I visited a contractor that sprays orchards for growers, runs its own fleet and repairs it in its own yard. It wants a radio-controlled tracked air-blast sprayer: an unmanned carrier with a spray tank, and a fan that blows the droplets into the trees on both sides. Its tractors sink in wet rows and break low branches, and their drivers sit in the mist. We expect to build 300 a year.

**Spraying.** It carries 250 kg of liquid and sprays at 16 bar, at least 10 L/min in all, reaching 3 m to each side. Either side can be shut off. The contractor's G1/4 nozzles must fit. It should spray two tankfuls without a stop for fuel or charging.

**Size.** At most 1.2 m wide, 1.0 m high and 2.0 m long, to pass gates and branches and fit the trailers. Dry mass at most 500 kg.

**Ground.** Average pressure at most 30 kPa when full, with 100 mm clearance over stones and stumps. It climbs 12 degrees fully loaded at 2.5 km/h or more, holds there without power, and turns on the spot at the end of a row.

**Trouble.** If its main source of power fails, it must still drive 500 m out of the row. A dead machine must be towable. Tracks, track wheels and nozzles are changed with hand tools.

**Safety.** People walk beside it. A stop must be within reach from either side, and a lost radio signal must trigger a stop within 1 s. The fan guard should meet the reach distances of ISO 13857.

It works in mud, rain and spray chemicals, and is hosed down daily.

We are a farm-machinery fabricator, working mainly in sheet, tube and welding. We have no press line, and a dedicated mould or pattern makes sense only for something needed by the thousand each year.

# The design

**What a full tank asks of the ground**

I aim at 380 kg dry, but the groups add up to about 435 kg, so I size for that. Full, the machine weighs 685 kg, or 6.7 kN. Four wheels with contact patches of 150 by 150 mm would press with 6.7 kN / 0.09 m² = 75 kPa. Two tracks 150 mm wide with 900 mm on the ground give 6.7 / 0.27 = 25 kPa.

On 12 degrees the slope takes 1.40 kN. With a rolling resistance of 0.08, an assumption for turf, the total is 1.92 kN. The sprockets pull at a radius of 86 mm, so each needs 1.92 / 2 x 0.086 = 83 N m.

Turning on the spot is harder. With a side friction of 0.65 it takes 0.65 x 6.7 x 0.9 / 4 = 0.98 kN m, which is 1.3 kN per track at 750 mm spacing. With rolling resistance that makes about 136 N m per sprocket.

**Tank ahead, fan behind**

A tank above the engine would shorten the machine, but a 420 mm tank on top of the hood would reach about 1.27 m. So they stand in line: tank in front, engine and pump under a low hood, fan overhanging the rear. The machine drives away from its own mist. The batteries lie under the tank, low between the tracks.

**Petrol for the fan, electricity for the tracks**

The fan needs an estimated 14 N m at 2,746 rpm, or 4.0 kW. Two tankfuls take 41 minutes, so a purely electric machine would need 2.7 kWh for the fan alone. Four 12 V, 45 Ah lead-acid batteries hold 2.16 kWh and weigh 49 kg, and recharging takes hours. Tracks driven by the engine would strand the machine when it stops.

I therefore use an 8.2 kW petrol engine that drives fan and pump by belts, and a 3 kW generator that feeds the track motors and the pack. On the climb, fan, pump and generator ask for an estimated 7.6 kW. That is tight: only 0.6 kW is left, on estimates, so the fan's demand and the engine's continuous rating must be settled before release. The pack covers peaks.

**Drives that fit between the hull plates**

Each sprocket has a 3.8 N m brushless motor on a 30:1 right-angle gearbox: 3.8 x 30 x 0.9 = 103 N m, taken as 100 rated and 225 peak. In-line drives would need 2 x (120 + 180 + 36) = 672 mm between plates 560 mm apart, so the motors point forward. Nine teeth on 60 mm links at 100 rpm give 3.2 km/h.

The sprocket overhangs its bearings. Peak pull is 225 / 0.086 = 2.6 kN; doubled for track tension, it loads the outer bearing with 5.2 x 83 / 34 = 12.7 kN. A double-row 4206, rated at about 20.8 kN static, carries that. A tube braces the two gearboxes so that track pull does not bend the hull plates.

Spring-applied brakes of 8 N m hold 240 N m at each sprocket, and the slope asks for 60. A hand lever on each brake releases it for towing.

**One roller in sixteen places**

The same 104 mm double wheel serves as road roller, carrier roller and idler. That is 4,800 a year, enough for a casting pattern in ductile iron. Four of the six road rollers per side sit on two bogies that rock 5 degrees each way. Every wheel runs on two sealed 6204 bearings behind lip seals, and comes off with one M12 through bolt. An M16 screw draws the idler back by 45 mm to change the track. It has no recoil spring, so a stone caught in the track loads the sprocket directly; that load has to be worked out for shaft and bearings, and a spring added if they can't take it.

**Hull and skid plate**

Cross tubes of 60 by 40 by 3 mm join the folded 4 mm track beams, and two 4 mm hull plates carry the deck. Tubes, beams and hull plates are S355, welded in a jig; the tubes are sawn and the rest is cut by laser. A 2 mm web across the hull takes the deck's side loads. The 3 mm skid plate rises at 45 degrees in front; its ribs pass a frontal blow to a cross tube. Two towing eyes of 10 mm S355 stand out in front, welded to the hull plates and the front deck rib, so that a pull goes straight into the hull. The full machine's weight on one eye alone gives 6,700 N / (19 x 10 mm²) = 35 MPa; a slanting bar also bends the eye sideways, which is to be worked out with the bar.

**Tank and liquid**

The tank is welded from 1.5 mm stainless steel 304. A moulded plastic tank would need a large mould for only 300 a year. The inside holds about 290 L. A sump 60 mm deep feeds the suction pipe, and a baffle divides the length.

Twelve 0.8 mm tips at 16 bar pass 12 x 0.50 mm² x 56.6 m/s x 0.6 = 12.3 L/min. The pump gives 26 mL x 806 rpm = 21 L/min, and the surplus drives an agitator. Each side has its own solenoid valve.

**Fan and outlet**

Nine blades run in a 520 mm spun drum with 4 mm at the tips. A cone turns the air out through a 90 mm arched slot with eleven adjustable vanes. Blades and vanes come to 2,700 and 3,300 a year, so both are moulded. Fan and pump each have an electromagnetic clutch. The engine slides in slots and a jack screw tightens the belts.

**Stops, cables and hoses**

The radio's stop relay and two buttons on the front rail are wired in series. Any of them cuts the drives, sets the brakes and stops the engine, without help from the processor. Motor cables run in clips along the hull plates and through the lower corners of its web. The loom hangs under the left rail. Suction and return hoses run between tank and pump at the left, and the pressure hoses are tied together.

**Building and reaching it**

The chassis is welded first, then drives, rollers and tank go on. Fan, pump and engine are built on a bench as one unit, which slides onto the deck from behind. The wired battery pack is jacked in from below and the control box slides in from the front. Skid plate, hoses, tracks and hood follow. In service, two bolts free each belt cover. The drive-shaft bearings need a press.

**Against the brief**

- **Liquid:** 250 kg fits; met. Flow is met by calculation at 12.3 L/min and 16 bar, and the pump is rated for 35 bar. Separate sides: met. The tees take G1/4 nozzles, but seal only on a stem 14 mm long; the contractor must be asked for its nozzles' stem length, and the washers matched to it.
- **Reach of 3 m:** to be tested.
- **Two tankfuls:** about 2.7 L of fuel is usable. At an assumed 3.6 L/h that is 45 minutes against 41 of spraying, which leaves 4 for turns and the way to refill: not shown. The fuel box must hold more, and consumption is to be tested.
- **Size:** 1,008 mm wide from the fuel gauge's bolts to the right roller caps, about 875 high and 1,753 long with the towing eyes; met.
- **Dry mass:** about 435 kg by estimate, under 500; to be weighed.
- **Ground pressure:** 25 kPa on average; met. **Clearance:** 116 mm under the skid plate's bolts, so met under the hull; missed in strips about 30 mm wide on both sides of each track, where the road rollers' nuts and bolt caps sit about 70 mm up. Tracks of about 150 + 2 x 30 = 210 mm must cover them; they then stand further out, so the sprocket bearings have to be worked out again, and their lugs pass 10 mm under the fuel box, which must be raised.
- **Climb, speed and holding:** 83 of 100 N m, 3.2 km/h and 240 N m of braking; met by calculation on turf. A rolling resistance of 0.14 uses up the rating, so wet rows have to be measured, and a slower gear ratio chosen if they exceed it.
- **Turning:** 136 N m is above the rating and below the peak, so turns must be short; heating to be tested.
- **Engine failure:** 500 m up the full slope takes about 0.35 of 2.16 kWh; met with a charged pack. **Towing:** both brakes release by hand, and two eyes in front take a rigid V-shaped bar, which must come with the machine and is still to be drawn; turning the gearboxes from the track is to be tested. The bar is hitched to a braked vehicle before anyone reaches through the tracks to the levers, as nothing else holds the machine once both are over.
- **Hand tools:** met for the items named: spanners free wheels and nozzles, and the idler's 45 mm clears the track's 19 mm horns. For the left track the fuel box comes off first, by two bolts and its hose.
- **Stops:** reachable from either side near the front, 680 mm up; met there, but missed beside the fan, where one must first walk forward. Two more buttons must join the series, one on each side at the rear. Their places, clear of spray and exhaust, have to be worked out, and so do their leads, as the junction box has no socket left. The relay opens within 0.5 s of a lost signal; met. Stopping distance is to be tested.
- **ISO 13857:** met at the inlet, missed at the outlet. The blades stand 33 mm behind the inlet guard's wire. Behind slots of 9.5 mm the standard would ask for 80, so the wire is wound at 10 mm and no slot exceeds 7.6 mm, for which 20 mm is enough. The centre disc lies behind the spokes, under the wire's first turn; in the wire's own plane it would leave a slot of 10 mm. The 90 mm outlet slot has no guard and needs one inside the nozzles and vanes, out of the spray; its openings have to be worked out, and the reach of 3 m tested with it.
- **Mud, chemicals and hosing:** the ball bearings are sealed, but the control box is only rainproof, so hosing is missed; the rest is to be tested. The box needs a lid pressed down all round by hooks and screws that are worked from the front, as tank and hull close it in elsewhere, and a jet test to IPX5; it will open more slowly.

Two further points stay open. The engine is bolted down solid, so its vibration reaches the deck; the welds' fatigue has to be worked out, and the base set on rubber if they fail. The fan unit's nodding frequency, estimated at 36 Hz, is crossed as the fan runs up to 46 Hz; that is to be tested, and the gussets stiffened if it shakes.

Not yet in the model that follows:

- outlet guard and rear stop buttons, which hold up release and any trial near people;
- towing bar, control box lid, wider tracks and raised, larger fuel box, which hold up release.

design.py (build123d, millimetres) builds the pieces and their assembly, and ends with product, the parts list, where each made piece names the folder of its shop programs. Its other words: bodies: what moves as one, the first standing still; joins: how the copies of a body hold; joints: a tree, each at 0 in the pose drawn; stops: copies that meet at the end of a range; couples: gears, screws, belts and cables; rolls: how it runs on the floor; cables: drawn only; order: each copy with the way it comes from, and how far; show: about six seconds of the product at work; along: threaded on before the wire is fixed; carries: the load of its use; yearly: how many are made in a year; spec: the ratings, loads, sizes and flows of such a product; drives: what moves each axis; tools: tool points with their payload. Part 1 of 7:

FILE: design.py
"""Radio-controlled tracked orchard air-blast sprayer. x to its right, y forward to the tank, z up; y = 0 is the hood's rear wall."""

import math
from functools import cache

from build123d import *


SIDES = (-1, 1)  # left, right
CLEAR = {3: 3.4, 4: 4.5, 5: 5.5, 6: 6.6, 8: 9, 10: 11, 12: 13, 16: 17}  # clearance holes, ISO 273
PITCH = {3: 0.5, 4: 0.7, 5: 0.8, 6: 1, 8: 1.25, 10: 1.5, 12: 1.75, 16: 2}
CORE = {3: 2.5, 4: 3.3, 5: 4.2, 6: 5, 8: 6.8, 10: 8.5, 12: 10.2, 16: 14}  # tap drills
HEXAGON = {5: (8, 3.5, 4.7, 6.2), 6: (10, 4, 5.2, 7), 8: (13, 5.3, 6.8, 9.2), 10: (16, 6.4, 8.4, 11.4), 12: (18, 7.5, 10.8, 14.4), 16: (24, 10, 14.8, 19.6)}  # across flats; height of head, nut, lock nut
WELD_NUT, NUT_HOLE = {5: (10, 4), 6: (11, 5), 8: (14, 6.5)}, {5: 7, 6: 8, 8: 10.5}  # DIN 929: across flats and height; the hole for its pilot
G14, G14_PITCH, G14_CORE = 13.16, 1.337, 11.8  # pipe thread G1/4, ISO 228
G12, G12_PITCH, G12_CORE = 20.96, 1.814, 19  # pipe thread G1/2
KEY_W, KEY_H, KEY_SEAT, KEY_WAY, KEY_PLAY = 8, 7, 4, 3.3, 0.04  # DIN 6885: key, depth in shaft and hub
KEY_SHORT, KEY_HUB, KEY_LONG = 28, 40, 56
LEAD = 0.6  # lead-in chamfer of bores and shaft ends
PRESS, SEAT = 0.02, 0.01  # interference of a bearing's outer ring, N7, and of its inner ring, k6; both are tight, so all bearings have clearance C3
FOAM_T, GASKET_T = 3, 2  # foam gaskets as cut, and the gap that squeezes them
SLIP = 0.03  # play of a hub on its shaft, taken off the shaft
END_WASHER_D, END_WASHER_T, END_TAP = 40, 5, 24
PILOT_IN, PILOT_PLAY = 3, 0.04  # how far a spigot enters a gearbox or a clutch, and its play there
HARD_WASHER, AXLE_WASHER = (23, 8.4, 4), (24, 13, 3)  # DIN 6340 M8, EN 14399-6 M12: outside, bore, thickness

# Tracks
TRACK_X, TRACK_W = 375, 150
LINKS, BAND, LUG, CORD = 46, 16, 12, 6  # links of 60; thickness of the band, height of the lugs, depth of the cords
HORN_IN, HORN_OUT, HORN_H = 13, 27, 19  # two rows of guide horns
WINDOW_W, WINDOW_L = 22, 36  # for the sprocket's teeth
ROLLER_D, ROLLER_W, ROLLER_GAP, ROLLER_HUB, ROLLER_RIM, ROLLER_WEB, ROLLER_BORE, ROLLER_EDGE = 104, 110, 62, 60, 92, 7, 41, 2
ROAD_Y, ROAD_STEP, ROAD_Z = 250, 180, LUG + BAND + ROLLER_D / 2
SPROCKET_Y, SPROCKET_Z, SPROCKET_ROOT, SPROCKET_TIP, SPROCKET_T, TEETH = 188, 210, 80, 95, 16, 9
IDLER_Y, CARRIER_Y = 1280, 650
IDLER_Z = SPROCKET_Z + SPROCKET_ROOT - ROLLER_D / 2
WHEELS = [*((ROAD_Y + k * ROAD_STEP, ROAD_Z) for k in range(6)), (CARRIER_Y, IDLER_Z), (IDLER_Y, IDLER_Z)]
ON_BOGIE = (1, 2, 3, 4)
B6204, B6205, B6206, B4206 = (20, 28.6, 47, 14), (25, 33.6, 52, 15), (30, 40, 62, 16), (30, 40, 62, 20)  # bore, inner ring, outside, width
AXLE_COLLAR, AXLE_COLLAR_L, AXLE_BORE, AXLE_PLAY = 25, 30, 12.2, 0.4  # a bolt's plain shank passes axle and cheeks; the cheeks spring in by the play
AXLE_BOLT_L, BOGIE_BOLT_L, BOLT_THREAD = 170, 180, 36  # DIN 931 M12
AXLE_CAP, AXLE_CAP_D, AXLE_CAP_L, AXLE_CAP_PRESS = 20, 18, 28, 0.08
CLIP_20, CLIP_30 = (19, 1.2, 1.3, 2.6, 4), (28.6, 1.5, 1.6, 3.5, 5)  # DIN 471: groove, thickness, groove width, ring width, lug

# Track beams, bogies, idler slides
BEAM_W, BEAM_T, BEAM_TOP, BEAM_LOW, BEAM_FOOT, BEAM_REAR, BEAM_FRONT = 130, 4, 180, 120, 55, 245, 1165
BEAM_SLOT_W, BEAM_SLOT_L = 76, 50  # room for the sprocket
BEAM_HOLE, BEAM_HOLE_Z = 10, 128  # one above each bogie roller
PIVOT_Y, PIVOT_Z = [ROAD_Y + k * ROAD_STEP for k in (1.5, 3.5)], 145
BOGIE_T, BOGIE_EYE, BOGIE_SWING = 5, 20, 5
BOGIE_STOP = PIVOT_Z + ROAD_STEP / 2 * math.sin(math.radians(BOGIE_SWING)) - (PIVOT_Z - ROAD_Z) * math.cos(math.radians(BOGIE_SWING)) + B6204[0] / 2  # the axles meet the beam here
BUSH_D, BUSH_L, BUSH_FLANGE, BUSH_T, BUSH_PRESS, PIN_PLAY = 23, 11.5, 30, 1.5, 0.05, 0.08  # the pin's chrome takes half of the play
SHORT_AXLE, LONG_AXLE = BEAM_W - 2 * BEAM_T - AXLE_PLAY, BEAM_W + 2 * BUSH_T + 0.6
GUIDE, GUIDE_T, GUIDE_Y, STEM, STEM_T, STEM_Y, PLUG_T = 35, 2, 990, 30, 3, 985, 16
RISER_W, RISER_H = 30, 20  # it lifts the screw, so that a spanner swings on the lock nut between beam and track
GUIDE_Z, FORK_Y, FORK_GAP, TAKE_UP = BEAM_TOP + RISER_H + GUIDE / 2, 1210, 2.5, 45
STEM_END, CROSSHEAD_L = FORK_Y - STEM, BEAM_W - 2 * BEAM_T
GUIDE_L = STEM_END - TAKE_UP - GUIDE_Y
ANCHOR_Y, ANCHOR_T, ANCHOR_R, ANCHOR_W, ANCHOR_L, ANCHOR_H, TENSION_L, TENSION_PLAY, JAM_H = 890, 6, 10, 104, 55, 60, 120, 0.2, 8
LOCK_RUN = STEM_Y - PLUG_T - ANCHOR_Y - ANCHOR_T - 3 * JAM_H  # how far the lock nut runs back

# Hull and deck
DECK_W, DECK_REAR, DECK_FRONT, DECK_Z, DECK_T, DECK_H = 900, 25, 1425, 392, 3, 30
RIB_Y, RIB_W, RIB_H, RIB_T, RIB_L = (150, 480, 715, 1070, 1350), 40, 25, 1.5, 830
CROSS_Y, CROSS_W, CROSS_H, CROSS_T, CROSS_TOP = (350, 715, 1070), 60, 40, 3, 168
HULL_X, HULL_T, HULL_TOP = 280, 4, DECK_Z - DECK_T - RIB_H
PAN_T, PAN_H, PAN_REAR, PAN_FRONT = 2, 35, 690, 1345
PAN_Z = CROSS_TOP + PAN_T
HULL_WEB_Y, HULL_WEB_T, MOTOR_PASS, GENERATOR_PASS, PASS_R = 700, 2, (70, 75), (200, 75), 20  # the cables pass the hull's web in its lower corners and under the rib
WINDOW_X, DECK_WINDOWS = 262, ((185, 395), (510, 685), (742, 1043), (1100, 1320))  # between the ribs, under base and tank
CLIP_OUT, CLIP_BORE, FUEL_CLIP_X = 25, 12, (-350, -150, 60)
MOTOR_CLIP_OUT, MOTOR_CLIP_BORE, MOTOR_CLIP_Y, PACK_CLIP = 35, 17, (725, 930), (RIB_Y[3], 347.5)  # for the motors' cables and the pack's leads
GROMMETS, GROMMET_D = ((-70, 418), (-298, 1394), (298, 1394)), 36  # cable holes; the front ones keep their cables off the towing eyes
TOW_Y, TOW_Z, TOW_R, TOW_T, TOW_HOLE, TOW_L = 1452, 338, 20, 10, 21, 142  # towing eyes, for pins of 20

# Skid plate, from the first cross tube under the heat sinks and up to the deck's lip
SKID_W, SKID_T, SKID_R, SKID_KNEE, SKID_LAP, SKID_HOLE = 520, 3, 6, 1345, 20, 11  # its ramp rises at 45 degrees
SKID_Z, SKID_REAR = CROSS_TOP - CROSS_H, CROSS_Y[-1] + CROSS_W / 2
SKID_RIBS, SKID_RIB_STEP, SKID_RIB_H, SKID_RIB_PLAY = 5, 112, 32, 0.5
AIR_HOLE, AIR_STEP, AIR_FIRST, AIR_ROWS = 24, 34, 48, (6, 3)  # in floor and ramp, three abreast between two ribs
SKID_TAB, SKID_TAB_X = (40, 26, 12), 168
SERVICE_W, SERVICE_H, SERVICE_Z, FLAP_T, FLAP_LAP, FLAP_STRIP_W, FLAP_STEP = 300, 76, 264, 4, 12, 20, 140  # a window to plug, fuse, isolator and charging socket

# Track drives; distances outward from the hull plate's inner face
CASE_W, CASE_OFFSET, CASE_NOSE, CASE_PCD, RATIO = 120, 63, 95, 95, 30
CASE_X = HULL_X - CASE_W / 2
MOTOR_W, MOTOR_L, MOTOR_BOLTS, MOTOR_PILOT, MOTOR_SHAFT, BRAKE_D, BRAKE_L = 110, 180, 92, 95, 19, 87, 36
RELEASE_L, RELEASE_REST, RELEASE_TURN = 75, 70, 40  # the brake's hand lever; a hand reaches it over the beam, through the hull's rear window
BRACE, BRACE_T, BRACE_FLANGE, BRACE_FLANGE_T, BRACE_X, SHIM_T = 50, 2, 90, 6, HULL_X - CASE_W, 2
BRACE_L = 2 * (BRACE_X - BRACE_FLANGE_T) - SHIM_T
HOUSING_FLANGE, HOUSING_FLANGE_T, HOUSING_D, HOUSING_L, HOUSING_PILOT, HOUSING_NECK = 115, 12, 76, 66, 70, 56
DRIVE_SPAN, SEAL_D, SEAL_W, SEAL_PRESS, SHAFT_IN, SHAFT_D = 52, 40, 7, 0.3, 100, 25
SEAL_LEAD_D, SEAL_LEAD_L = 37, 3  # the cone that the seal's lip is pushed over, ISO 6194
HUB_AT, HUB_L, HUB_D, HUB_FLANGE, HUB_FLANGE_T, HUB_PCD = 68, 46, 50, 100, 12, 74
HUB_SEAT = TRACK_X - SPROCKET_T / 2 - HULL_X - HUB_AT

# Tank
TANK_W, TANK_REAR, TANK_FRONT, TANK_TOP, TANK_R, TANK_T, FLOOR_T = 790, 450, 1360, 815, 150, 1.5, 1.5
TANK_Z = DECK_Z + FLOOR_T
FLOOR_W, TANK_BOLT_X, TANK_BOLT_Y, BAFFLE_Y = 844, 409, (560, 890, 1160), 860  # bolts and baffle
TANK_RIB_X, TANK_RIB_W, TANK_RIB_H = (-200, 0, 200), 20, 30  # angles inside both end walls
LID_Y, LID_D, FILL_D, LID_PCD, LID_HINGE_Y, LID_HINGE_Z, LID_OPEN = 1150, 384, 310, 350, 948, 18, 120
LID_GRIPS, LID_GRIP_TURN = 3, 102
LID_LUGS, LUG_R, LUG_Z, LUG_ARC, LUG_STOP_ARC, RAMP_L, RAMP_H, LID_TURN = 6, 182, 7.5, 13, 2, 15, 2, 18  # the lid's bayonet
LID_SEAL_D, LID_SEAL_W, LID_SEAL_T, LID_SEAL_LIP, LID_RIB_W, LID_SQUEEZE, LID_PIVOT_Z = 320, 8, 6, 0.7, 4.4, 2, 51
PORT_Z, RETURN_Y, DRAIN_Y, SUCTION_X, FLOAT_X = 416, 490, 1235, -150, 120
LEVEL_Y, LEVEL_Z, LEVEL_TOP_AT, LEVEL_NECK, LEVEL_REACH = 605, 422, (-205, 685), 9, 25  # the lower elbow clears the floor as it is screwed in
DRAIN_BALL, DRAIN_STEM, DRAIN_SPOUT = 42, 36, 58
SUMP_Y, SUMP_W, SUMP_L, SUMP_H = 597, 370, 150, 60  # it hangs through a window of the deck
PIPE_D, PIPE_T, PIPE_R, PIPE_END, DIP_ANGLE, AGITATOR_X, AGITATOR_Y = 25, 1.5, 60, 50, 60, -250, 1100  # pipes in the tank
LARGE_SOCKET, SOCKET_L, SMALL_SOCKET, SMALL_SOCKET_L = 28, 16, 20, 10
SPIGOT_STEP, SPIGOT_L, SPIGOT_PLAY = 1.5, 2, 0.1  # the sockets are set into the sheet
LEVEL_D, LEVEL_BORE, LEVEL_RISE, STRETCH = 11, 8, 10, 0.95  # a hose's bore is 5% under its barb
HANDLE_Y, HANDLE_Z, HANDLE_W, HANDLE_H = 1255, 660, 75, 48

# Rails
RAIL_D, RAIL_T, RAIL_R, RAIL_X, RAIL_TOP, RAIL_REAR, RAIL_FRONT, BUMPER_Y = 25, 1.5, 60, 432, 572, 376, 1345, 1400
BAR_D, BAR_Z, BAR_SHORT, BAR_PLAY, TIE_Y = 22, 460, 8, 0.1, (533, 856, 1254)
FOOT_L, FOOT_W, FOOT_T, FOOT_BOLT = 74, 32, 4, 38
STOP_X, STOP_Y, STOP_W, STOP_H, STOP_SEAT_L, STOP_SEAT_T = 295, 1396, 60, 55, 90, 4  # a stop button on each end of the front rail
STOP_SCREWS, STOP_LEAD = ((-37, 20), (37, -20)), (-45, -16, -25)
STOP_SEAT_Z = RAIL_TOP + RAIL_D / 2
AERIAL_X, AERIAL_Z, AERIAL_L, AERIAL_BRACKET_W, AERIAL_BRACKET_T = 360, 612, 165, 24, 2  # a quarter wave, upright on the front rail

# Fuel box
FUEL_W, FUEL_H, FUEL_T, FUEL_REAR, FUEL_FRONT, FUEL_TOP, FUEL_END_T, FUEL_OUTLET_T = 60, 100, 2, 583, 1172, 428, 3, 8
TAB_T, TAB_L, TAB_H, TAB_Z, TAB_OUT = 3, 70, 24, 373, 19
FUEL_X, FUEL_Z = -DECK_W / 2 - TAB_T - FUEL_W / 2, FUEL_TOP - FUEL_H / 2
NECK_Y, NECK_D, NECK_T, NECK_H, FILL_HOLE, SIGHT_Y, SIGHT_BOLTS, SIGHT_PORTS, COCK_Z = 885, 45, 2, 30, 40, 1145, 70, 46, 345

# Machinery base
BASE_W, BASE_FRONT, BASE_Z, BASE_T, BASE_H = 730, 400, 428, 4, 28
RUNNER_Y, RUNNER_W, RUNNER_L, RUNNER_T, RUNNER_BOLT = (92, 298), 70, 824, 3, 387
GUSSET_X, GUSSET_L, GUSSET_H = 215, 85, 170
BASE_RIB_T, BASE_RIB_L = 6, 33  # under the gussets
WEB_DRAIN_W, WEB_DRAIN_H = 16, 5  # water leaves the rear runner under both webs
HOSE_SLOT, HOSE_SLOT_AT = (94, 38), (-269, 14)
HOSE_TIE_AT, HOSE_TIE_TURN, HOSE_STEP = (-341, 97, 452), 36, 12.4  # both pressure hoses are tied together, one above the other

# Fan housing
FAN_Z, ARCH_R, ARCH_LOW, ARCH_CUT_X, ARCH_CUT_Z = 502, 355, 282, 75, 55
WALL_Y, WALL_T, SLOT, PLATE_T = -10, 4, 90, 3
SLOT_FRONT, SLOT_REAR = WALL_Y - WALL_T, WALL_Y - WALL_T - SLOT
PLATE_Y = SLOT_REAR - PLATE_T
SILL_T, SILL_IN = 2, 4
SILL_DRAIN_D, SILL_DRAIN_X = 8, 260  # spray and rain run out at both ends of the sill
STAY_D, STAY_R, STAY_ANGLES = 14, 276, (38.5, 83.5)
DRUM_BORE, DRUM_T, DRUM_END, DRUM_FLANGE, DRUM_FLARE, DRUM_BOLT_R = 520, 2, -272, 584, 10, 279
DRUM_Y = PLATE_Y - PLATE_T
DRUM_L = DRUM_Y - DRUM_END
CONE_R, CONE_RIM, CONE_TOP, CONE_T, CONE_BEND = 185, 200, 72, 1.5, 8
NOZZLE_R, NOZZLE_ANGLES, NOZZLE_DROPS, TEE_OUT, TEE_L, TUBE_D, TUBE_BORE, TUBE_IN = 315, (16, 38.5, 61, 83.5), (74, 186), 22, 72, 12, 8.5, 12
TEE_Y = PLATE_Y - TEE_OUT
TEE_PORT, NOZZLE_SEAL = 13, (11.5, 7, 2.5)  # the nozzle's stem squeezes this washer by a fifth
VANE_R, VANE_ANGLES, VANE_DROPS, VANE_TIP, VANE_TAIL, VANE_T, VANE_BOSS, VANE_BORE, VANE_MOUTH = 328, (27, 50, 72), (20, 130), 42, 38, 2.5, 12, 6.2, 7
ELBOW_DROP, ELBOW_L, FEED_HOLE = 12, 18, 14  # the feed crosses the slot just above the sill
FEED_Z = FAN_Z - NOZZLE_DROPS[1] - TEE_L / 2 - ELBOW_DROP
VALVE_X, VALVE_Y, VALVE_L, VALVE_EARS = 230, 10, 64, 48  # section valves
VALVE_Z = FEED_Z + ELBOW_DROP + VALVE_L / 2

# Impeller, spindle and guard
BLADES, BLADE_Y, BLADE_R, ROOT_IN, ROOT_OUT, ROOT_T, ROOT_BOLTS = 9, -215, 256, 44, 85, 4.5, (56, 74)
BLADE_ROWS = ((ROOT_OUT, 0, 0, ROOT_T), (112, 21, 2, 4.2), (150, 31, 5, 3.8), (205, 27, 6, 3.3), (270, 21, 5, 2.8))  # radius, pitch angle, camber, thickness
SPINDLE_D, SPINDLE_Y, SPINDLE_L, SPINDLE_PILOT, SPINDLE_NECK, SPINDLE_PCD, SPINDLE_TAP, SPINDLE_COLLAR = 90, -11, 154, 58, 46, 76, 19, 30
FLOAT_FIT, END_FLOAT = 0.02, 0.5  # the rear fan bearing's outer ring slides in its seat, H7, and stands off the shoulder
IMPELLER_BOSS, IMPELLER_FLANGE_T, IMPELLER_NOSE, CLAMP_T, RING_LAND = 48, 10, 9, 3, 32
IMPELLER_Y = SPINDLE_Y - SPINDLE_L
CONE_H, NOSE_D, NOSE_BORE, NOSE_T, NOSE_PCD = SLOT_FRONT - IMPELLER_Y, 134, 54, 3, 116  # the cone's top carries the spindle's end
IMPELLER_SEAT = IMPELLER_Y - BLADE_Y - ROOT_T / 2
RINGS, RING_FIRST, RING_STEP, RING_WIRE, SPOKE_WIRE, SPOKE_IN, HAIRPIN_R, HAIRPIN_L = 23, 28, 10, 2.5, 4, 18, 5.2, 42  # no slot over 8, ISO 13857
GUARD_BOLT_R, GUARD_TURN, GUARD_DISC, GUARD_DISC_T = 280, 19, 58, 2
RIM_R = RING_FIRST + (RINGS - 0.45) * RING_STEP
SPOKE_OUT = RIM_R + 5
SPOKE_Y = DRUM_END - SPOKE_WIRE / 2

# Engine, pump and belts
ENGINE_X, ENGINE_Y, ENGINE_Z, ENGINE_SHAFT_L, ENGINE_LEAN, ENGINE_FOOT_T = 148, 122, 578, 78, 15, 10
BEARER_W, BEARER_H, BEARER_REACH, BEARER_HOLE, ENGINE_SLIDE = 30, 20, 35, 12.5, (-14, 24)  # it slides on two bearers, to fit the belts and to tighten them
ENGINE_FOOT, FOOT_SINK_D, JACK_LUG, JACK_X, JACK_L, JACK_NUT_H = (213, 112), 18.5, (36, 40, 16), 4, 90, 5
FOOT_SINK = FOOT_SINK_D / 2 - 1.12 * 8  # how deep the screw's head lies
ENGINE_FEET = [(x, y) for x in (-78, 105) for y in (35, 115)]
SILENCER_X = 190  # the right hood swings past its tail pipe with the engine at the end of its slots
PUMP_X, PUMP_Y, PUMP_Z, PUMP_W, PLUNGER_STEP, PUMP_FOOT_T = -125, 225, 528, 134, 42, 10
PUMP_FEET = [(x, y) for x in (-110, 62) for y in (-25, 25)]
HEAD_AT, BLOCK_AT, OUTLET_AT, OUTLET_Z, INLET_AT, RETURN_AT = -143, -205, -225, 12, (-262, 12, -40), (-185, 98, 20)
PUMP_CAP, PUMP_CAP_AT = (26, 10), (-175, -60, -16)  # a hexagon cap on the rear barrel
CLUTCH_D, CLUTCH_PLATE, CLUTCH_BOLTS, CLUTCH_FACE, CLUTCH_L, CLUTCH_PILOT, CLUTCH_PCD = 110, 120, 99, 44, 54, 48, 66
BELT_A, BELT_Z = (13, 8, 3.3, 11, 118), (10, 6, 2.5, 8.5, 80)  # ISO 4184: top width, height, pitch line below the top; ISO 4183: groove depth under it, largest pulley with 34 degrees
FAN_PD, DRIVE_PD, PUMP_PD, PINION_PD, GROOVE_STEP, GROOVE_EDGE, PULLEY_WEB = 118, 90, 250, 56, 15, 10, 8
FAN_PULLEY_Y, FAN_PULLEY_L, PUMP_PULLEY_L = WALL_Y + CLUTCH_FACE, 45, 20
FAN_BELT_Y = [FAN_PULLEY_Y + FAN_PULLEY_L - GROOVE_EDGE - k * GROOVE_STEP for k in (1, 0)]
PUMP_PULLEY_Y = PUMP_Y - PUMP_W / 2 - CLUTCH_FACE
PUMP_BELT_Y = PUMP_PULLEY_Y - PUMP_PULLEY_L / 2
ENGINE_PULLEY_Y, ENGINE_PULLEY_L = ENGINE_Y - ENGINE_SHAFT_L - 1, 75
COVER_Z, COVER_T, COVER_LEFT, COVER_RIGHT, COVER_FRONT, COVER_BOLTS = 666, 1.5, -262, 235, 122, ((-170, 690), (100, 690), (170, 690))
BRIDGE_LEFT, BRIDGE_RIGHT, BRIDGE_LAP, BRIDGE_BOLT, BRIDGE_FOOT = -42, 70, 12, (14, 712), (-28, 136)  # it stays under the hood's spine; a cover lifts off on each side of it
COVER_GAP, COVER_SLOT, COVER_FOOT, COVER_FOOT_W = 8, 134, (-285, 104), 28  # above the base; round the pump's clutch
FAN_LEAD_X, FAN_LEAD_Y, FAN_LEAD_RISE, FAN_CLIP_BORE, FAN_CLIP_AT = 110, (131, 2), 5, 5, (100, 40)  # the fan clutch's lead is clipped to the base, round pulley and belts
CRANK_BATTERY, CRANK_BATTERY_X, CRANK_BATTERY_Y, STRAP_T, STRAP_W, STRAP_BOLT, STRAP_SHIFT = (70, 150, 105), -150, 345, 2, 24, 92, -16

# Hood
HOOD_W, HOOD_L, HOOD_TOP, HOOD_LOW, HOOD_BEVEL, HOOD_T = 900, 515, 850, 670, 45, 1.5
VENT_D, VENT_STEP, VENT_ROWS, VENT_COLUMNS, VENT_Z = 18, 27, 4, 18, 740
EXHAUST_Y, EXHAUST_Z, EXHAUST_L, EXHAUST_H = 109, 726, 130, 76
SPINE, SPINE_H, SPINE_T, HOOD_GAP = 40, 30, 2, 1.5
STRIP_W, STRIP_T, STRIP_L = 20, 5, 400  # the hinges' threads, inside the spine
HINGE_X, HINGE_RISE, HINGE_L, LEAF_W, LEAF_T, HINGE_SCREW, HINGE_STEP = 20.5, 5, 60, 27, 3, 18, 21
HINGE_Y = {-1: (152, 360), 1: (50, 256)}
KNOB_X, KNOB_Y, KNOB_D, KNOB_H, KNOB_EDGE = 365, 236, 25, 21, 3
HOOD_OPEN = round(180 - math.degrees(math.asin((KNOB_H - 2 * HINGE_RISE) / (KNOB_X - HINGE_X - KNOB_D / 2 + KNOB_EDGE))), 2)  # a half folds over until its knob lies on the other
POST, POST_T, POST_Y, POST_FOOT_T, POST_BOLT, ARM_Y, ARM_L, PAD_D, PAD_H, BRACKET_T, BRACKET_BOLTS = 25, 1.5, 378, 6, 30, 425, 340, 20, 3, 3, ((-10, 795), (10, 795))

# Batteries and control box
BATTERY, BATTERY_X, BATTERY_Y, HOLD_W, HOLD_T, HOLD_ROD, BATTERY_PLAY, FRAME_RIM = (224, 120, 170), 122, (818, 948), 80, 4, 190, 1, 6
TRAY_W, TRAY_L, TRAY_H, TRAY_T, TRAY_Y, TRAY_WINDOW = 534, 290, 25, 3, sum(CROSS_Y[1:]) / 2, 488
TRAY_BOLTS = [(x, y) for x in (-255, 255) for y in (-110, 110)]
PACK_Y, PACK_TOP = sum(BATTERY_Y) / 2, CROSS_TOP + BATTERY[2] + HOLD_T
FUSE, FUSE_Y = (34, 44, 30), 105  # on the pack's clamp
TERMINAL_D, TERMINAL_H, LEAD_Z = 14, 8, 4.5
BOX_W, BOX_L, BOX_H, BOX_T, BOX_Y, BOX_LID_T, BOX_LID_H, BOX_LID_PLAY = 500, 250, 120, 1.5, 1215, 1.5, 24, 3
MOUNTING_T, MOUNTING_PLAY = 6, 3
BOX_FLOOR = BOX_T + MOUNTING_T
BOX_BOLTS = [(x, y) for x in (-236, 236) for y in (-105, 105)]
BOX_RIM_W, BOX_RIM_T, BOX_EAR, BOX_EAR_W = 10, 2, 24, 30  # a flat frame on the walls, with two ears in front for the lid's screws
BOX_FOAM_T, BOX_FOAM_W, BOX_FOAM_PLAY, BOX_FOAM_GAP = 6, 16, 0.5, WELD_NUT[5][1]  # the lid's nuts seat on the ears, and so set the squeeze
BOX_SCREWS, BOX_SCREW_Y, PEG_Z, PEG_D, PEG_L = (-160, 160), BOX_L / 2 + 14, BOX_H - 8, 5, 16
UNITS = {  # size of the body; places on the mounting plate
    "Motor driver": ((96, 150, 52), ((-194, 8), (194, 8))),
    "Contactor": ((48, 44, 62), ((-85, -50),)),
    "Current sensor": ((34, 44, 30), ((-15, -50),)),
    "Rectifier": ((70, 44, 34), ((65, -50),)),
    "Converter": ((50, 74, 32), ((38, 52),)),
    "Receiver": ((40, 74, 26), ((94, 52),)),
}
SINK, SINK_X, SINK_Y, SINK_BASE, SINK_FINS, FIN_T = (200, 190, 35), SKID_RIB_STEP, 10, 5, 19, 2  # heat sinks under the box's floor
SINK_HOLES = [(x, y) for x in (-66, 66) for y in (-70, 70)]
SINK_SCREWS = [(s * SINK_X + x, SINK_Y + y) for s in SIDES for x, y in SINK_HOLES]
JUNCTION, JUNCTION_X, JUNCTION_Y = (56, 44, 28), -14, 298
EAR, EAR_T, STUD_H = 7, 3, 6
BOARD_L, BOARD_W, BOARD_T, BOARD_AT, BOARD_HOLES, STANDOFF_H = 112, 86, 1.6, (-58, 52), (104, 78), 8
PLUGS = {"supply": (48, 18), "receiver": (48, -4), "radio stop": (11, 35), "right stop": (-3, 35), "left stop": (-17, 35), "contactor": (-46, 4), "left driver": (-49, -16), "right driver": (36, -35), "loom": (28, 20)}  # on the board
GLANDS = {"standby": (25, 62), "left motor": (-228, 33), "generator": (65, 24), "right motor": (228, 33)}  # in the rear wall, above the plate
GLAND_D, LARGE_GLAND_D = 20, 25
PANEL_Z, PANEL_D, BULKHEAD_D, NECK_L, NECK_STUD = BOX_FLOOR + 70, 22, 32, 14, (8, 10)  # panel hole 22.3, IEC 60947-5-1
PACK_PLUG_X, MAIN_FUSE_X, ISOLATOR_X, CHARGE_X, LOOM_X, STOP_LEAD_X, COAX_X = -112, -40, 35, 95, -228, (-192, 228), 192  # in the front wall
PACK_PLUG_D, PACK_PLUG_L, PACK_PLUG_OUT, PACK_PLUG_TURN, CHARGE_L = 40, 40, 34, 60, 28


LOW = (Align.CENTER, Align.CENTER, Align.MIN)
HIGH = (Align.CENTER, Align.CENTER, Align.MAX)
WAYS = {"+x": ((0, 1, 0), (1, 0, 0)), "-x": ((0, -1, 0), (-1, 0, 0)), "+y": ((-1, 0, 0), (0, 1, 0)), "-y": ((1, 0, 0), (0, -1, 0)), "+z": ((1, 0, 0), (0, 0, 1)), "-z": ((1, 0, 0), (0, 0, -1))}
OUT = {-1: "-x", 1: "+x"}


def place(x=0, y=0, z=0, way="+z", turn=0):
    """A place whose z points the given way, turned about it; on a level axis its y points up."""
    return Plane((x, y, z), *WAYS[way]).location * Rot(0, 0, turn)


def polar(r, angle):
    return r * math.cos(math.radians(angle)), r * math.sin(math.radians(angle))


def circle_of(pcd, count, start=0):
    return [polar(pcd / 2, start + 360 * k / count) for k in range(count)]


def outline(*corners):
    """A flat shape through corners (x, y), or (x, y, radius) where they are rounded."""
    with BuildSketch() as shape:
        Polygon(*[c[:2] for c in corners], align=None)
        for x, y, radius in [c for c in corners if len(c) == 3]:
            fillet(shape.vertices().sort_by_distance((x, y, 0))[0], radius)
    return shape.sketch


def both_ways(corners):
    """The corners of a right half, and those of the left half after them."""
    return [*corners, *[(-c[0], *c[1:]) for c in reversed(corners) if c[0]]]


def section(corners):
    """The half section (radius, z) of a round piece."""
    return Plane.XZ * outline(*corners)


def channel(width, height, t, r=None):
    """A bent U that lies on y = 0; a negative height opens it downward."""
    r, up = r or t, math.copysign(1, height)
    return outline(*both_ways([(width / 2, 0, r + t), (width / 2, height), (width / 2 - t, height), (width / 2 - t, up * t, r)]))


def round_wheels(wheels, grow=0):
    """The closed line round wheels (x, y, radius), which are listed anticlockwise."""
    runs = []
    for (x0, y0, r0), (x1, y1, r1) in zip(wheels, wheels[1:] + wheels[:1]):
        normal = math.atan2(y1 - y0, x1 - x0) - math.acos((r0 - r1) / math.hypot(x1 - x0, y1 - y0))
        runs.append([(x + (r + grow) * math.cos(normal), y + (r + grow) * math.sin(normal)) for x, y, r in ((x0, y0, r0), (x1, y1, r1))])
    with BuildLine() as line:
        for (a, b), (c, _) in zip(runs, runs[1:] + runs[:1]):
            Line(a, b)
            TangentArc(b, c, tangent=Vector(b) - Vector(a))
    return line.wire()


def box_tube(w, h, t, length):
    with BuildPart() as tube:
        with BuildSketch():
            RectangleRounded(w, h, 2 * t)
            RectangleRounded(w - 2 * t, h - 2 * t, t, mode=Mode.SUBTRACT)
        extrude(amount=length)
    return tube.part


def ring(outside, bore, length):
    with BuildPart() as part:
        Cylinder(outside / 2, length, align=LOW)
        Hole(bore / 2)
    return part.part


def tray(w, l, h, t):
    """Sheet with four walls folded up; the corners close to 0.2 for a weld."""
    with BuildPart() as part:
        for plane, size, run, short in ((Plane.XZ, w, l, 0), (Plane.YZ, l, w, t + 0.2)):
            extrude(plane * channel(size, h, t), run / 2 - 2.5 * t, both=True)
            with BuildSketch(plane):
                with Locations(*[(s * (size - t) / 2, (h + 3 * t) / 2) for s in SIDES]):
                    Rectangle(t, h - 3 * t)
            extrude(amount=run / 2 - short, both=True)
    return part.part


def hexagon(flats, height):
    """A hexagon with a chamfered top, on z = 0."""
    with BuildPart() as part:
        with BuildSketch():
            RegularPolygon(flats / math.sqrt(3), 6)
        extrude(amount=height)
        chamfer(part.edges().group_by(Axis.Z)[-1], 0.04 * flats)
    return part.part


def tapped(d, depth):
    """A blind thread under z = 0; the drill goes three pitches further."""
    r, floor = CORE[d] / 2, depth + 3 * PITCH[d]
    with BuildPart() as hole:
        revolve(section([(0, 0), (d / 2, 0), (d / 2, -depth), (r, -depth), (r, -floor), (0, -floor - 0.6 * r)]), Axis.Z)
    return hole.part


def key_seat(shaft, length):
    """The pocket for a key, on the +y side of a shaft along z."""
    with BuildPart() as seat:
        with BuildSketch(Plane(place(0, shaft / 2 - KEY_SEAT, 0, "+y"))):
            SlotOverall(length + 0.2, KEY_W, rotation=90)
        extrude(amount=KEY_H)
    return seat.part


def keyed_bore(bore):
    with BuildSketch() as hole:
        Circle(bore / 2)
        Rectangle(KEY_W + KEY_PLAY, bore / 2 + KEY_WAY, align=(Align.CENTER, Align.MIN))
    return hole.sketch


def hose_line(start, leaves, through, end, arrives, straight, ease):
    """Straight out of both fittings, then in the widest arcs that fit into the corners between them."""
    a, b = Vector(start) + Vector(leaves) * straight, Vector(end) - Vector(arrives) * straight
    corners = [a - Vector(leaves) * ease, a + Vector(leaves) * ease, *map(Vector, through), b - Vector(arrives) * ease, b + Vector(arrives) * ease]
    with BuildLine() as line:
        last = Vector(start)
        for before, corner, after in zip(corners, corners[1:], corners[2:]):
            comes, goes = corner - before, after - corner
            cut = 0.49 * min(comes.length, goes.length)
            if comes.get_angle(goes) > 0.5:
                Line(last, corner - comes.normalized() * cut)
                last = corner + goes.normalized() * cut
                TangentArc(corner - comes.normalized() * cut, last, tangent=comes)
        Line(last, end)
    return line.wire()


def hose(start, leaves, through, end, arrives, ease=16, outside=TUBE_D, bore=TUBE_BORE, straight=TUBE_IN + 1):
    """Smooth tube; its ends stand straight in their fittings."""
    line = hose_line(start, leaves, through, end, arrives, straight, ease)
    with BuildPart() as tube:
        with BuildSketch(Plane(start, z_dir=leaves)):
            Circle(outside / 2)
            Circle(bore / 2, mode=Mode.SUBTRACT)
        sweep(path=line)
    return tube.part


def ribbed_hose(start, leaves, through, end, arrives, ease=18):
    """Hose in a ribbed sleeve; its plain ends are pushed over barbs of 16."""
    line = hose_line(start, leaves, through, end, arrives, 24, ease)
    steps = 2 * round(line.length / 9)
    across, planes = Plane(start, z_dir=leaves).x_dir, []
    for k in range(steps + 1):
        way = line % (k / steps)
        across = (across - way * across.dot(way)).normalized()
        planes.append(Plane(line @ (k / steps), across, way))
    ribs, bore = [Wire.make_circle(12 if k % 2 and 4 < k < steps - 4 else 10, p) for k, p in enumerate(planes)], [Wire.make_circle(8 * STRETCH, p) for p in planes[::2]]
    with BuildPart() as tube:
        add(Solid(Shell([*Shell.make_loft(ribs, True).faces(), *Shell.make_loft(bore, True).faces(), Face(ribs[0], [bore[0]]), Face(ribs[-1], [bore[-1]])])), clean=False)
    return tube.part


def make_hose_clip():
    """Worm-drive clip, drawn tight; z runs along the hose from its end."""
    with BuildPart() as clip:
        with Locations((0, 0, 9)):
            Cylinder(10.5, 9)
            with Locations(place(0, 13.2, 0, "+x")):
                Cylinder(3.5, 14)
                add(hexagon(7, 11))
        Hole(9.8)
    return clip.part


# Standard parts


@cache
def make_bolt(d, length):
    flats, head = HEXAGON[d][:2]
    with BuildPart() as bolt:
        add(hexagon(flats, head))
        revolve(section([(0, 0), (d / 2, 0), (d / 2, 0.6 - length), (d / 2 - 0.6, -length), (0, -length)]), Axis.Z)
    return bolt.part


def make_shank_bolt(length):
    """DIN 931 M12; only its end is threaded."""
    return make_bolt(12, length)


@cache
def make_nut(d, height=None):
    with BuildPart() as nut:
        add(hexagon(HEXAGON[d][0], height or HEXAGON[d][2]))
        Hole(d / 2)
    return nut.part


def make_weld_nut(d):
    with BuildPart() as nut:
        add(hexagon(*WELD_NUT[d]))
        Cylinder(NUT_HOLE[d] / 2 - 0.05, 0.1 * d, align=HIGH)
        Hole(d / 2)
    return nut.part


@cache
def make_lock_nut(d):
    flats, _, height, overall = HEXAGON[d]
    with BuildPart() as nut:
        add(hexagon(flats, height))
        with Locations((0, 0, height)):
            Cone(0.47 * flats, 0.4 * flats, overall - height, align=LOW)
        Hole(d / 2)
    return nut.part


@cache
def make_cap_screw(d, length):
    head, socket = {5: (8.5, 4), 6: (10, 5), 8: (13, 6)}[d]
    with BuildPart() as screw:
        revolve(section([(0, d), (head / 2 - 0.5, d), (head / 2, d - 0.5), (head / 2, 0), (d / 2, 0), (d / 2, 0.6 - length), (d / 2 - 0.6, -length), (0, -length)]), Axis.Z)
        with BuildSketch(Plane.XY.offset(d)):
            RegularPolygon(socket / math.sqrt(3), 6)
        extrude(amount=-d / 2, mode=Mode.SUBTRACT)
    return screw.part


@cache
def make_pan_screw(d, length):
    head, height = {3: (5.6, 2.4), 4: (8, 3.1), 5: (9.5, 3.7), 6: (12, 4.6)}[d]
    with BuildPart() as screw:
        revolve(section([(0, height), (0.3 * head, height), (head / 2, 0.45 * height), (head / 2, 0), (d / 2, 0), (d / 2, 0.4 - length), (d / 2 - 0.4, -length), (0, -length)]), Axis.Z)
        with Locations(place(z=height), place(z=height, turn=90)):
            Box(0.5 * head, 0.12 * head, height, mode=Mode.SUBTRACT)
    return screw.part


@cache
def make_flat_screw(d, length):
    head = 1.12 * d
    with BuildPart() as screw:
        revolve(section([(0, 0), (head, 0), (d / 2, d / 2 - head), (d / 2, 0.5 - length), (d / 2 - 0.5, -length), (0, -length)]), Axis.Z)
        with BuildSketch():
            RegularPolygon(0.6 * d / math.sqrt(3), 6)
        extrude(amount=-0.4 * d, mode=Mode.SUBTRACT)
    return screw.part


def make_coach_bolt():
    """DIN 603 M8 x 50; its square neck keeps it from turning."""
    with BuildPart() as bolt:
        revolve(section([(0, 4.4), (4, 4.4, 8), (10, 1.2), (10, 0), (4, 0), (4, -49.4), (3.4, -50), (0, -50)]), Axis.Z)
        Box(8.2, 8.2, 5, align=HIGH)
    return bolt.part


def make_rod(d, length):
    with BuildPart() as rod:
        Cylinder(d / 2, length, align=HIGH)
        chamfer(rod.edges().sort_by(Axis.Z)[0], 0.1 * d)
    return rod.part


@cache
def make_inner_ring(size):
    bore, rim, _, width = size
    with BuildPart() as part:
        revolve(section([(bore / 2 + LEAD, 0), (rim / 2, 0), (rim / 2, width), (bore / 2 + LEAD, width), (bore / 2, width - LEAD), (bore / 2, LEAD)]), Axis.Z)
    return part.part


@cache
def make_outer_ring(size):
    """With its balls and two seals, which lie a little deep."""
    _, rim, outside, width = size
    r, seal, inside = outside / 2, 0.42 * outside, rim / 2 + 0.05
    with BuildPart() as part:
        revolve(section([(inside, 0.5), (seal, 0.5), (seal, 0), (r - LEAD, 0), (r, LEAD), (r, width - LEAD), (r - LEAD, width), (seal, width), (seal, width - 0.5), (inside, width - 0.5)]), Axis.Z)
    return part.part


@cache
def make_circlip(size):
    groove, t, _, width, lug = size
    with BuildPart() as clip:
        with BuildSketch():
            with Locations((0, 0.2 * width)):
                Circle(groove / 2 + 0.8 * width)
            Rectangle(3 * lug, groove / 2 + lug - 1, align=(Align.CENTER, Align.MAX))
            Circle(groove / 2, mode=Mode.SUBTRACT)
            Rectangle(0.9 * lug, groove, align=(Align.CENTER, Align.MAX), mode=Mode.SUBTRACT)
            with Locations(*[(s * lug, -groove / 2 - 0.25 * lug) for s in SIDES]):
                Circle(0.9, mode=Mode.SUBTRACT)
        extrude(amount=t)
    return clip.part


@cache
def make_key(length):
    with BuildPart() as key:
        with BuildSketch():
            SlotOverall(length, KEY_W, rotation=90)
        extrude(amount=KEY_H)
    return key.part


def key_at(z, shaft=SHAFT_D):
    return place(0, shaft / 2 - KEY_SEAT, z, "+y")


def make_end_washer():
    return ring(END_WASHER_D, CLEAR[10], END_WASHER_T)


# Running gear

TRACK_WHEELS = [(SPROCKET_Y, SPROCKET_Z, SPROCKET_ROOT), (*WHEELS[0], ROLLER_D / 2), (*WHEELS[5], ROLLER_D / 2), (IDLER_Y, IDLER_Z, ROLLER_D / 2)]


def make_track():
    """Rubber on steel cores, with staggered hooked lugs; it lies round z, which runs across the machine."""
    cords = round_wheels(TRACK_WHEELS, CORD)
    start = cords.param_at_point((SPROCKET_Y, SPROCKET_Z + SPROCKET_ROOT + CORD, 0))

    def links(shift):  # x along the track, z outward from the band's inner face
        spots = [(start + (k + shift) / LINKS) % 1 for k in range(LINKS)]
        return [Plane(cords @ u, cords % u, (cords % u).cross(Vector(0, 0, 1))).location * Pos(0, 0, -CORD) for u in spots]

    with BuildPart() as track:
        extrude(Face(round_wheels(TRACK_WHEELS, BAND)), TRACK_W / 2, both=True)
        extrude(Face(round_wheels(TRACK_WHEELS)), TRACK_W / 2, both=True, mode=Mode.SUBTRACT)
        for s, shift in ((-1, 0.25), (1, 0.75)):
            lug = outline((-10, s * (TRACK_W / 2 - 1)), (10, s * (TRACK_W / 2 - 1)), (10, s * 13), (-19, s * 13), (-19, s * 30), (-10, s * 36))
            extrude([at * Pos(0, 0, BAND - 4) * lug.face() for at in links(shift)], LUG + 4)
        extrude(Face(round_wheels(TRACK_WHEELS, BAND + LUG)), TRACK_W, both=True, mode=Mode.INTERSECT)
        horn = Plane.XZ * outline((-14, 3), (14, 3), (6, -HORN_H), (-6, -HORN_H))
        extrude([at * Pos(0, s * (HORN_IN + HORN_OUT) / 2, 0) * horn.face() for at in links(0.5) for s in SIDES], (HORN_OUT - HORN_IN) / 2, both=True)
        with Locations(*links(0)):
            Box(WINDOW_L, WINDOW_W, 2 * BAND + 4, mode=Mode.SUBTRACT)
    return track.part


ROLLER_WAIST = [(ROLLER_HUB / 2, ROLLER_GAP / 2 - 2, 5), (ROLLER_D / 2 - ROLLER_EDGE, ROLLER_GAP / 2)]  # as cast, with draft


def make_roller():
    """A double wheel that straddles the guide horns; it serves as road roller, carrier roller and idler."""
    r, web, seat = ROLLER_D / 2, ROLLER_GAP / 2 + ROLLER_WEB, (B6204[2] - PRESS) / 2
    half = [*ROLLER_WAIST, (r, ROLLER_GAP / 2 + ROLLER_EDGE), (r, ROLLER_W / 2 - 1.5), (r - 1.5, ROLLER_W / 2), (ROLLER_RIM / 2 + 1, ROLLER_W / 2), (ROLLER_RIM / 2, ROLLER_W / 2 - 1),
            (ROLLER_RIM / 2, web), (seat + LEAD, web), (seat, web - LEAD), (seat, AXLE_COLLAR_L / 2), (ROLLER_BORE / 2, AXLE_COLLAR_L / 2)]
    with BuildPart() as roller:
        revolve(section(half + [(x, -z, *radius) for x, z, *radius in reversed(half)]), Axis.Z)
    return roller.part


def make_axle(length):
    """A sleeve that its through bolt clamps between the cheeks."""
    r, clip = (B6204[0] + SEAT) / 2, AXLE_COLLAR_L / 2 + B6204[3]
    half = [(AXLE_COLLAR / 2, AXLE_COLLAR_L / 2), (r, AXLE_COLLAR_L / 2), (r, clip), (CLIP_20[0] / 2, clip), (CLIP_20[0] / 2, clip + CLIP_20[2]), (r, clip + CLIP_20[2]), (r, length / 2 - LEAD), (r - LEAD, length / 2), (AXLE_BORE / 2, length / 2)]
    with BuildPart() as axle:
        revolve(section(half + [(x, -z) for x, z in reversed(half)]), Axis.Z)
    return axle.part


def make_axle_cap():
    """It is pushed over the head of a road roller's bolt."""
    flats, head = HEXAGON[12][:2]
    r = AXLE_CAP_D / 2
    with BuildPart() as cap:
        add(hexagon(AXLE_CAP, head + 2))
        revolve(section([(0, 0), (r, 0), (r, AXLE_CAP_L, 5), (0, AXLE_CAP_L)]), Axis.Z)
        add(hexagon(flats - AXLE_CAP_PRESS, head), mode=Mode.SUBTRACT)
        revolve(section([(0, 0), (r - 1, 0), (r - 1, AXLE_CAP_L - 1, 4), (0, AXLE_CAP_L - 1)]), Axis.Z, mode=Mode.SUBTRACT)
    return cap.part


def make_pivot_pin():
    with BuildPart() as pin:
        Cylinder((B6204[0] - PIN_PLAY) / 2, LONG_AXLE)
        chamfer(pin.edges().filter_by(GeomType.CIRCLE), LEAD)
        Hole(AXLE_BORE / 2)
    return pin.part

def make_pivot_bush():
    r, back = B6204[0] / 2, (BUSH_D + BUSH_PRESS) / 2
    with BuildPart() as bush:
        revolve(section([(r, BUSH_T), (BUSH_FLANGE / 2, BUSH_T), (BUSH_FLANGE / 2, 0), (back, 0), (back, BUSH_T - BUSH_L + LEAD), (back - LEAD, BUSH_T - BUSH_L), (r, BUSH_T - BUSH_L)]), Axis.Z)
    return bush.part


def make_bogie_plate():
    drop, reach = PIVOT_Z - ROAD_Z, ROAD_STEP / 2
    with BuildPart() as plate:
        with BuildSketch():
            add(outline(*both_ways([(22, BOGIE_EYE, 30), (reach + BOGIE_EYE, 10 - drop, 20), (reach + BOGIE_EYE, -drop - BOGIE_EYE, 12), (reach - 14, -drop - BOGIE_EYE, 12), (20, -26, 45)])))
            with Locations((0, 0), (-reach, -drop), (reach, -drop)):
                Circle(AXLE_BORE / 2, mode=Mode.SUBTRACT)
        extrude(amount=BOGIE_T)
    return plate.part


def make_track_beam():
    """An inverted channel with a leg at each end for the fixed rollers, and lobes that stop the bogies."""
    rear, front, knee = WHEELS[0][0], WHEELS[5][0], BEAM_TOP - 3 * BEAM_T
    lobes = [(WHEELS[k][0] + dy, z) for k in ON_BOGIE for dy, z in ((-26, BEAM_LOW), (-14, BOGIE_STOP), (14, BOGIE_STOP), (26, BEAM_LOW))]
    with BuildPart() as beam:
        with BuildSketch(Plane.YZ):
            add(outline((BEAM_REAR, BEAM_TOP), (BEAM_REAR, knee), (rear - 48, BEAM_FOOT, 12), (rear + 20, BEAM_FOOT, 15), (rear + 45, BEAM_LOW, 20), *lobes,
                        (front - 58, BEAM_LOW, 12), (front - 22, BEAM_FOOT, 15), (front + 32, BEAM_FOOT, 15), (BEAM_FRONT, knee), (BEAM_FRONT, BEAM_TOP)))
            with Locations(WHEELS[0], WHEELS[5]):
                Circle(AXLE_BORE / 2, mode=Mode.SUBTRACT)
            with Locations(*[(y, PIVOT_Z) for y in PIVOT_Y]):
                Circle(BUSH_D / 2, mode=Mode.SUBTRACT)
            with Locations(*[(WHEELS[k][0], BEAM_HOLE_Z) for k in ON_BOGIE]):
                Circle(BEAM_HOLE / 2, mode=Mode.SUBTRACT)
        extrude(amount=BEAM_W, both=True)
        extrude(place(z=BEAM_TOP, way="+y") * channel(BEAM_W, -BEAM_TOP, BEAM_T), DECK_FRONT, mode=Mode.INTERSECT)
        with BuildSketch(Plane.XY.offset(BEAM_TOP)):
            with Locations((0, BEAM_REAR)):
                RectangleRounded(BEAM_SLOT_W, 2 * BEAM_SLOT_L, 8)
        extrude(amount=-BEAM_T, mode=Mode.SUBTRACT)
    return beam.part


def make_beam_web():
    # It carries a cross tube's bending moment into both sides of the beam
    half, top, corner = BEAM_W / 2 - BEAM_T - 0.2, BEAM_TOP - BEAM_T, BEAM_T + 1
    with BuildPart() as web:
        extrude(outline(*both_ways([(half - corner, top), (half, top - corner), (half, BEAM_LOW + 2)])), BEAM_T)
    return web.part


def make_carrier_bracket():
    """Its origin lies on the beam, under the roller."""
    rise = IDLER_Z - BEAM_TOP
    with BuildPart() as bracket:
        with BuildSketch(Plane.YZ):
            add(outline((-70, 0), (-25, 0), (-25, 14), (20, rise - 14, 10), (20, rise + 20, 14), (-16, rise + 20, 14), (-70, 26)))
            with Locations((0, rise)):
                Circle(AXLE_BORE / 2, mode=Mode.SUBTRACT)
        extrude(amount=BEAM_W, both=True)
        extrude(Plane.XZ * channel(BEAM_W, 2 * rise, BEAM_T), BEAM_W, both=True, mode=Mode.INTERSECT)
    return bracket.part


def make_idler_fork():
    """Its origin lies where the crosshead meets it."""
    reach, rise, low, high = IDLER_Y - FORK_Y, IDLER_Z - GUIDE_Z, BEAM_TOP + FORK_GAP - GUIDE_Z, STEM / 2 + 5
    with BuildPart() as fork:
        with BuildSketch(Plane.YZ):
            add(outline((0, low), (26, low), (reach + 20, rise - 16, 12), (reach + 20, rise + 20, 14), (reach - 12, rise + 20, 14), (22, high), (0, high)))
            with Locations((reach, rise)):
                Circle(AXLE_BORE / 2, mode=Mode.SUBTRACT)
        extrude(amount=BEAM_W, both=True)
        extrude(channel(BEAM_W, 2 * reach, BEAM_T), BEAM_W, both=True, mode=Mode.INTERSECT)
    return fork.part


def make_idler_stem():
    return box_tube(STEM, STEM, STEM_T, STEM_END - STEM_Y)


def make_idler_crosshead():
    """It takes the track's pull from the fork's cheeks to the stem."""
    return box_tube(STEM, STEM, STEM_T, CROSSHEAD_L)


def make_idler_guide():
    return box_tube(GUIDE, GUIDE, GUIDE_T, GUIDE_L)


def make_guide_riser():
    return box_tube(RISER_W, RISER_H, GUIDE_T, GUIDE_L)


def make_stem_nut():
    with BuildPart() as nut:
        with BuildSketch():
            RectangleRounded(STEM, STEM, 2 * STEM_T)
            Circle(8, mode=Mode.SUBTRACT)
        extrude(amount=PLUG_T)
    return nut.part


def make_screw_anchor():
    """A U that stands on the beam; its cheeks point along z, the screw's axis."""
    low, high = BEAM_TOP - GUIDE_Z, BEAM_TOP + ANCHOR_H - GUIDE_Z
    with BuildPart() as anchor:
        extrude(Plane.YZ * outline((low, 0), (high, 0), (high, 0.7 * ANCHOR_L, 8), (0, ANCHOR_L, 8), (low, ANCHOR_L)), ANCHOR_W, both=True)
        extrude(Plane.XZ * channel(ANCHOR_W, ANCHOR_L, ANCHOR_T, ANCHOR_R), ANCHOR_H, both=True, mode=Mode.INTERSECT)
        Hole(CLEAR[16] / 2)
    return anchor.part


# Track drive; z runs outward from the hull plate's inner face


def make_sprocket():
    corners = [polar(r, 90 + 360 * k / TEETH + a) for k in range(TEETH) for r, a in ((SPROCKET_ROOT - 2, -10), (SPROCKET_TIP, -3), (SPROCKET_TIP, 3), (SPROCKET_ROOT - 2, 10))]
    with BuildPart() as sprocket:
        with BuildSketch() as teeth:
            Polygon(*corners, align=None)
            Circle(SPROCKET_ROOT)
            fillet(teeth.vertices(), 3)
            Circle(HUB_D / 2 + 0.2, mode=Mode.SUBTRACT)
            with Locations(*circle_of(HUB_PCD, 4, 45)):
                Circle(CLEAR[10] / 2, mode=Mode.SUBTRACT)
        extrude(amount=SPROCKET_T)
    return sprocket.part


def make_sprocket_hub():
    r, bore, back = HUB_D / 2, B6206[0] / 2, HUB_SEAT - HUB_FLANGE_T
    with BuildPart() as hub:
        revolve(section([(bore + LEAD, 0), (r, 0), (r, back), (HUB_FLANGE / 2 - LEAD, back), (HUB_FLANGE / 2, back + LEAD), (HUB_FLANGE / 2, HUB_SEAT - LEAD), (HUB_FLANGE / 2 - LEAD, HUB_SEAT), (r, HUB_SEAT),
                         (r, HUB_L - LEAD), (r - LEAD, HUB_L), (bore + LEAD, HUB_L), (bore, HUB_L - LEAD), (bore, LEAD)]), Axis.Z)
        extrude(keyed_bore(B6206[0]), HUB_L, mode=Mode.SUBTRACT)
        with Locations(*circle_of(HUB_PCD, 4, 45)):
            Hole(5)
    return hub.part


HUB_KEY, CASE_KEY = HUB_AT + HUB_L / 2 - 1, -CASE_W / 2


def make_half_shaft():
    seat, slip, small, collar, end = (B6206[0] + SEAT) / 2, (B6206[0] - SLIP) / 2, (SHAFT_D - SLIP) / 2, HULL_T + DRIVE_SPAN, HUB_AT + HUB_L - 1
    groove = HULL_T - CLIP_30[2]
    with BuildPart() as shaft:
        revolve(section([(0, -SHAFT_IN), (small - 1, -SHAFT_IN), (small, 1 - SHAFT_IN), (small, -2), (seat - LEAD, -2), (seat, LEAD - 2), (seat, groove), (CLIP_30[0] / 2, groove), (CLIP_30[0] / 2, HULL_T), (seat, HULL_T),
                         (seat, collar), (SEAL_D / 2 - 1, collar), (SEAL_D / 2, collar + 1.5), (SEAL_D / 2, HUB_AT - SEAL_LEAD_L), (SEAL_LEAD_D / 2, HUB_AT), (slip, HUB_AT), (slip, end - LEAD), (slip - LEAD, end), (0, end)]), Axis.Z)
        with Locations((0, 0, HUB_KEY)):
            add(key_seat(B6206[0], KEY_HUB), mode=Mode.SUBTRACT)
        with Locations((0, 0, CASE_KEY)):
            add(key_seat(SHAFT_D, KEY_LONG), mode=Mode.SUBTRACT)
        with Locations((0, 0, end)):
            add(tapped(10, END_TAP), mode=Mode.SUBTRACT)
    return shaft.part


def make_drive_housing():
    """Its spigot passes the hull plate and centres the gearbox."""
    seat, face, first, second = (B6206[2] - PRESS) / 2, HULL_T + HOUSING_FLANGE_T, HULL_T + B6206[3], HULL_T + DRIVE_SPAN - B4206[3]
    with BuildPart() as housing:
        revolve(section([(seat + LEAD, -PILOT_IN), (HOUSING_PILOT / 2 - LEAD, -PILOT_IN), (HOUSING_PILOT / 2, LEAD - PILOT_IN), (HOUSING_PILOT / 2, HULL_T), (HOUSING_FLANGE / 2, HULL_T), (HOUSING_FLANGE / 2, face - 1), (HOUSING_FLANGE / 2 - 1, face),
                         (HOUSING_D / 2, face), (HOUSING_D / 2, HOUSING_L - 1), (HOUSING_D / 2 - 1, HOUSING_L), (seat + LEAD, HOUSING_L), (seat, HOUSING_L - 1), (seat, second), (HOUSING_NECK / 2, second),
                         (HOUSING_NECK / 2, first), (seat, first), (seat, LEAD - PILOT_IN)]), Axis.Z)
        with Locations(*circle_of(CASE_PCD, 4, 45)):
            Hole(CLEAR[8] / 2)
    return housing.part


def make_shaft_seal(shaft, outside):
    lip, r = shaft / 2, (outside + SEAL_PRESS) / 2
    with BuildPart() as seal:
        revolve(section([(r - 0.5, 0), (r, 1), (r, SEAL_W), (lip + 0.5, SEAL_W), (lip, 2), (lip + 1, 0.5), (lip + 3, 0.5), (lip + 3, SEAL_W - 2), (r - 2, SEAL_W - 2), (r - 2, 0)]), Axis.Z)
    return seal.part
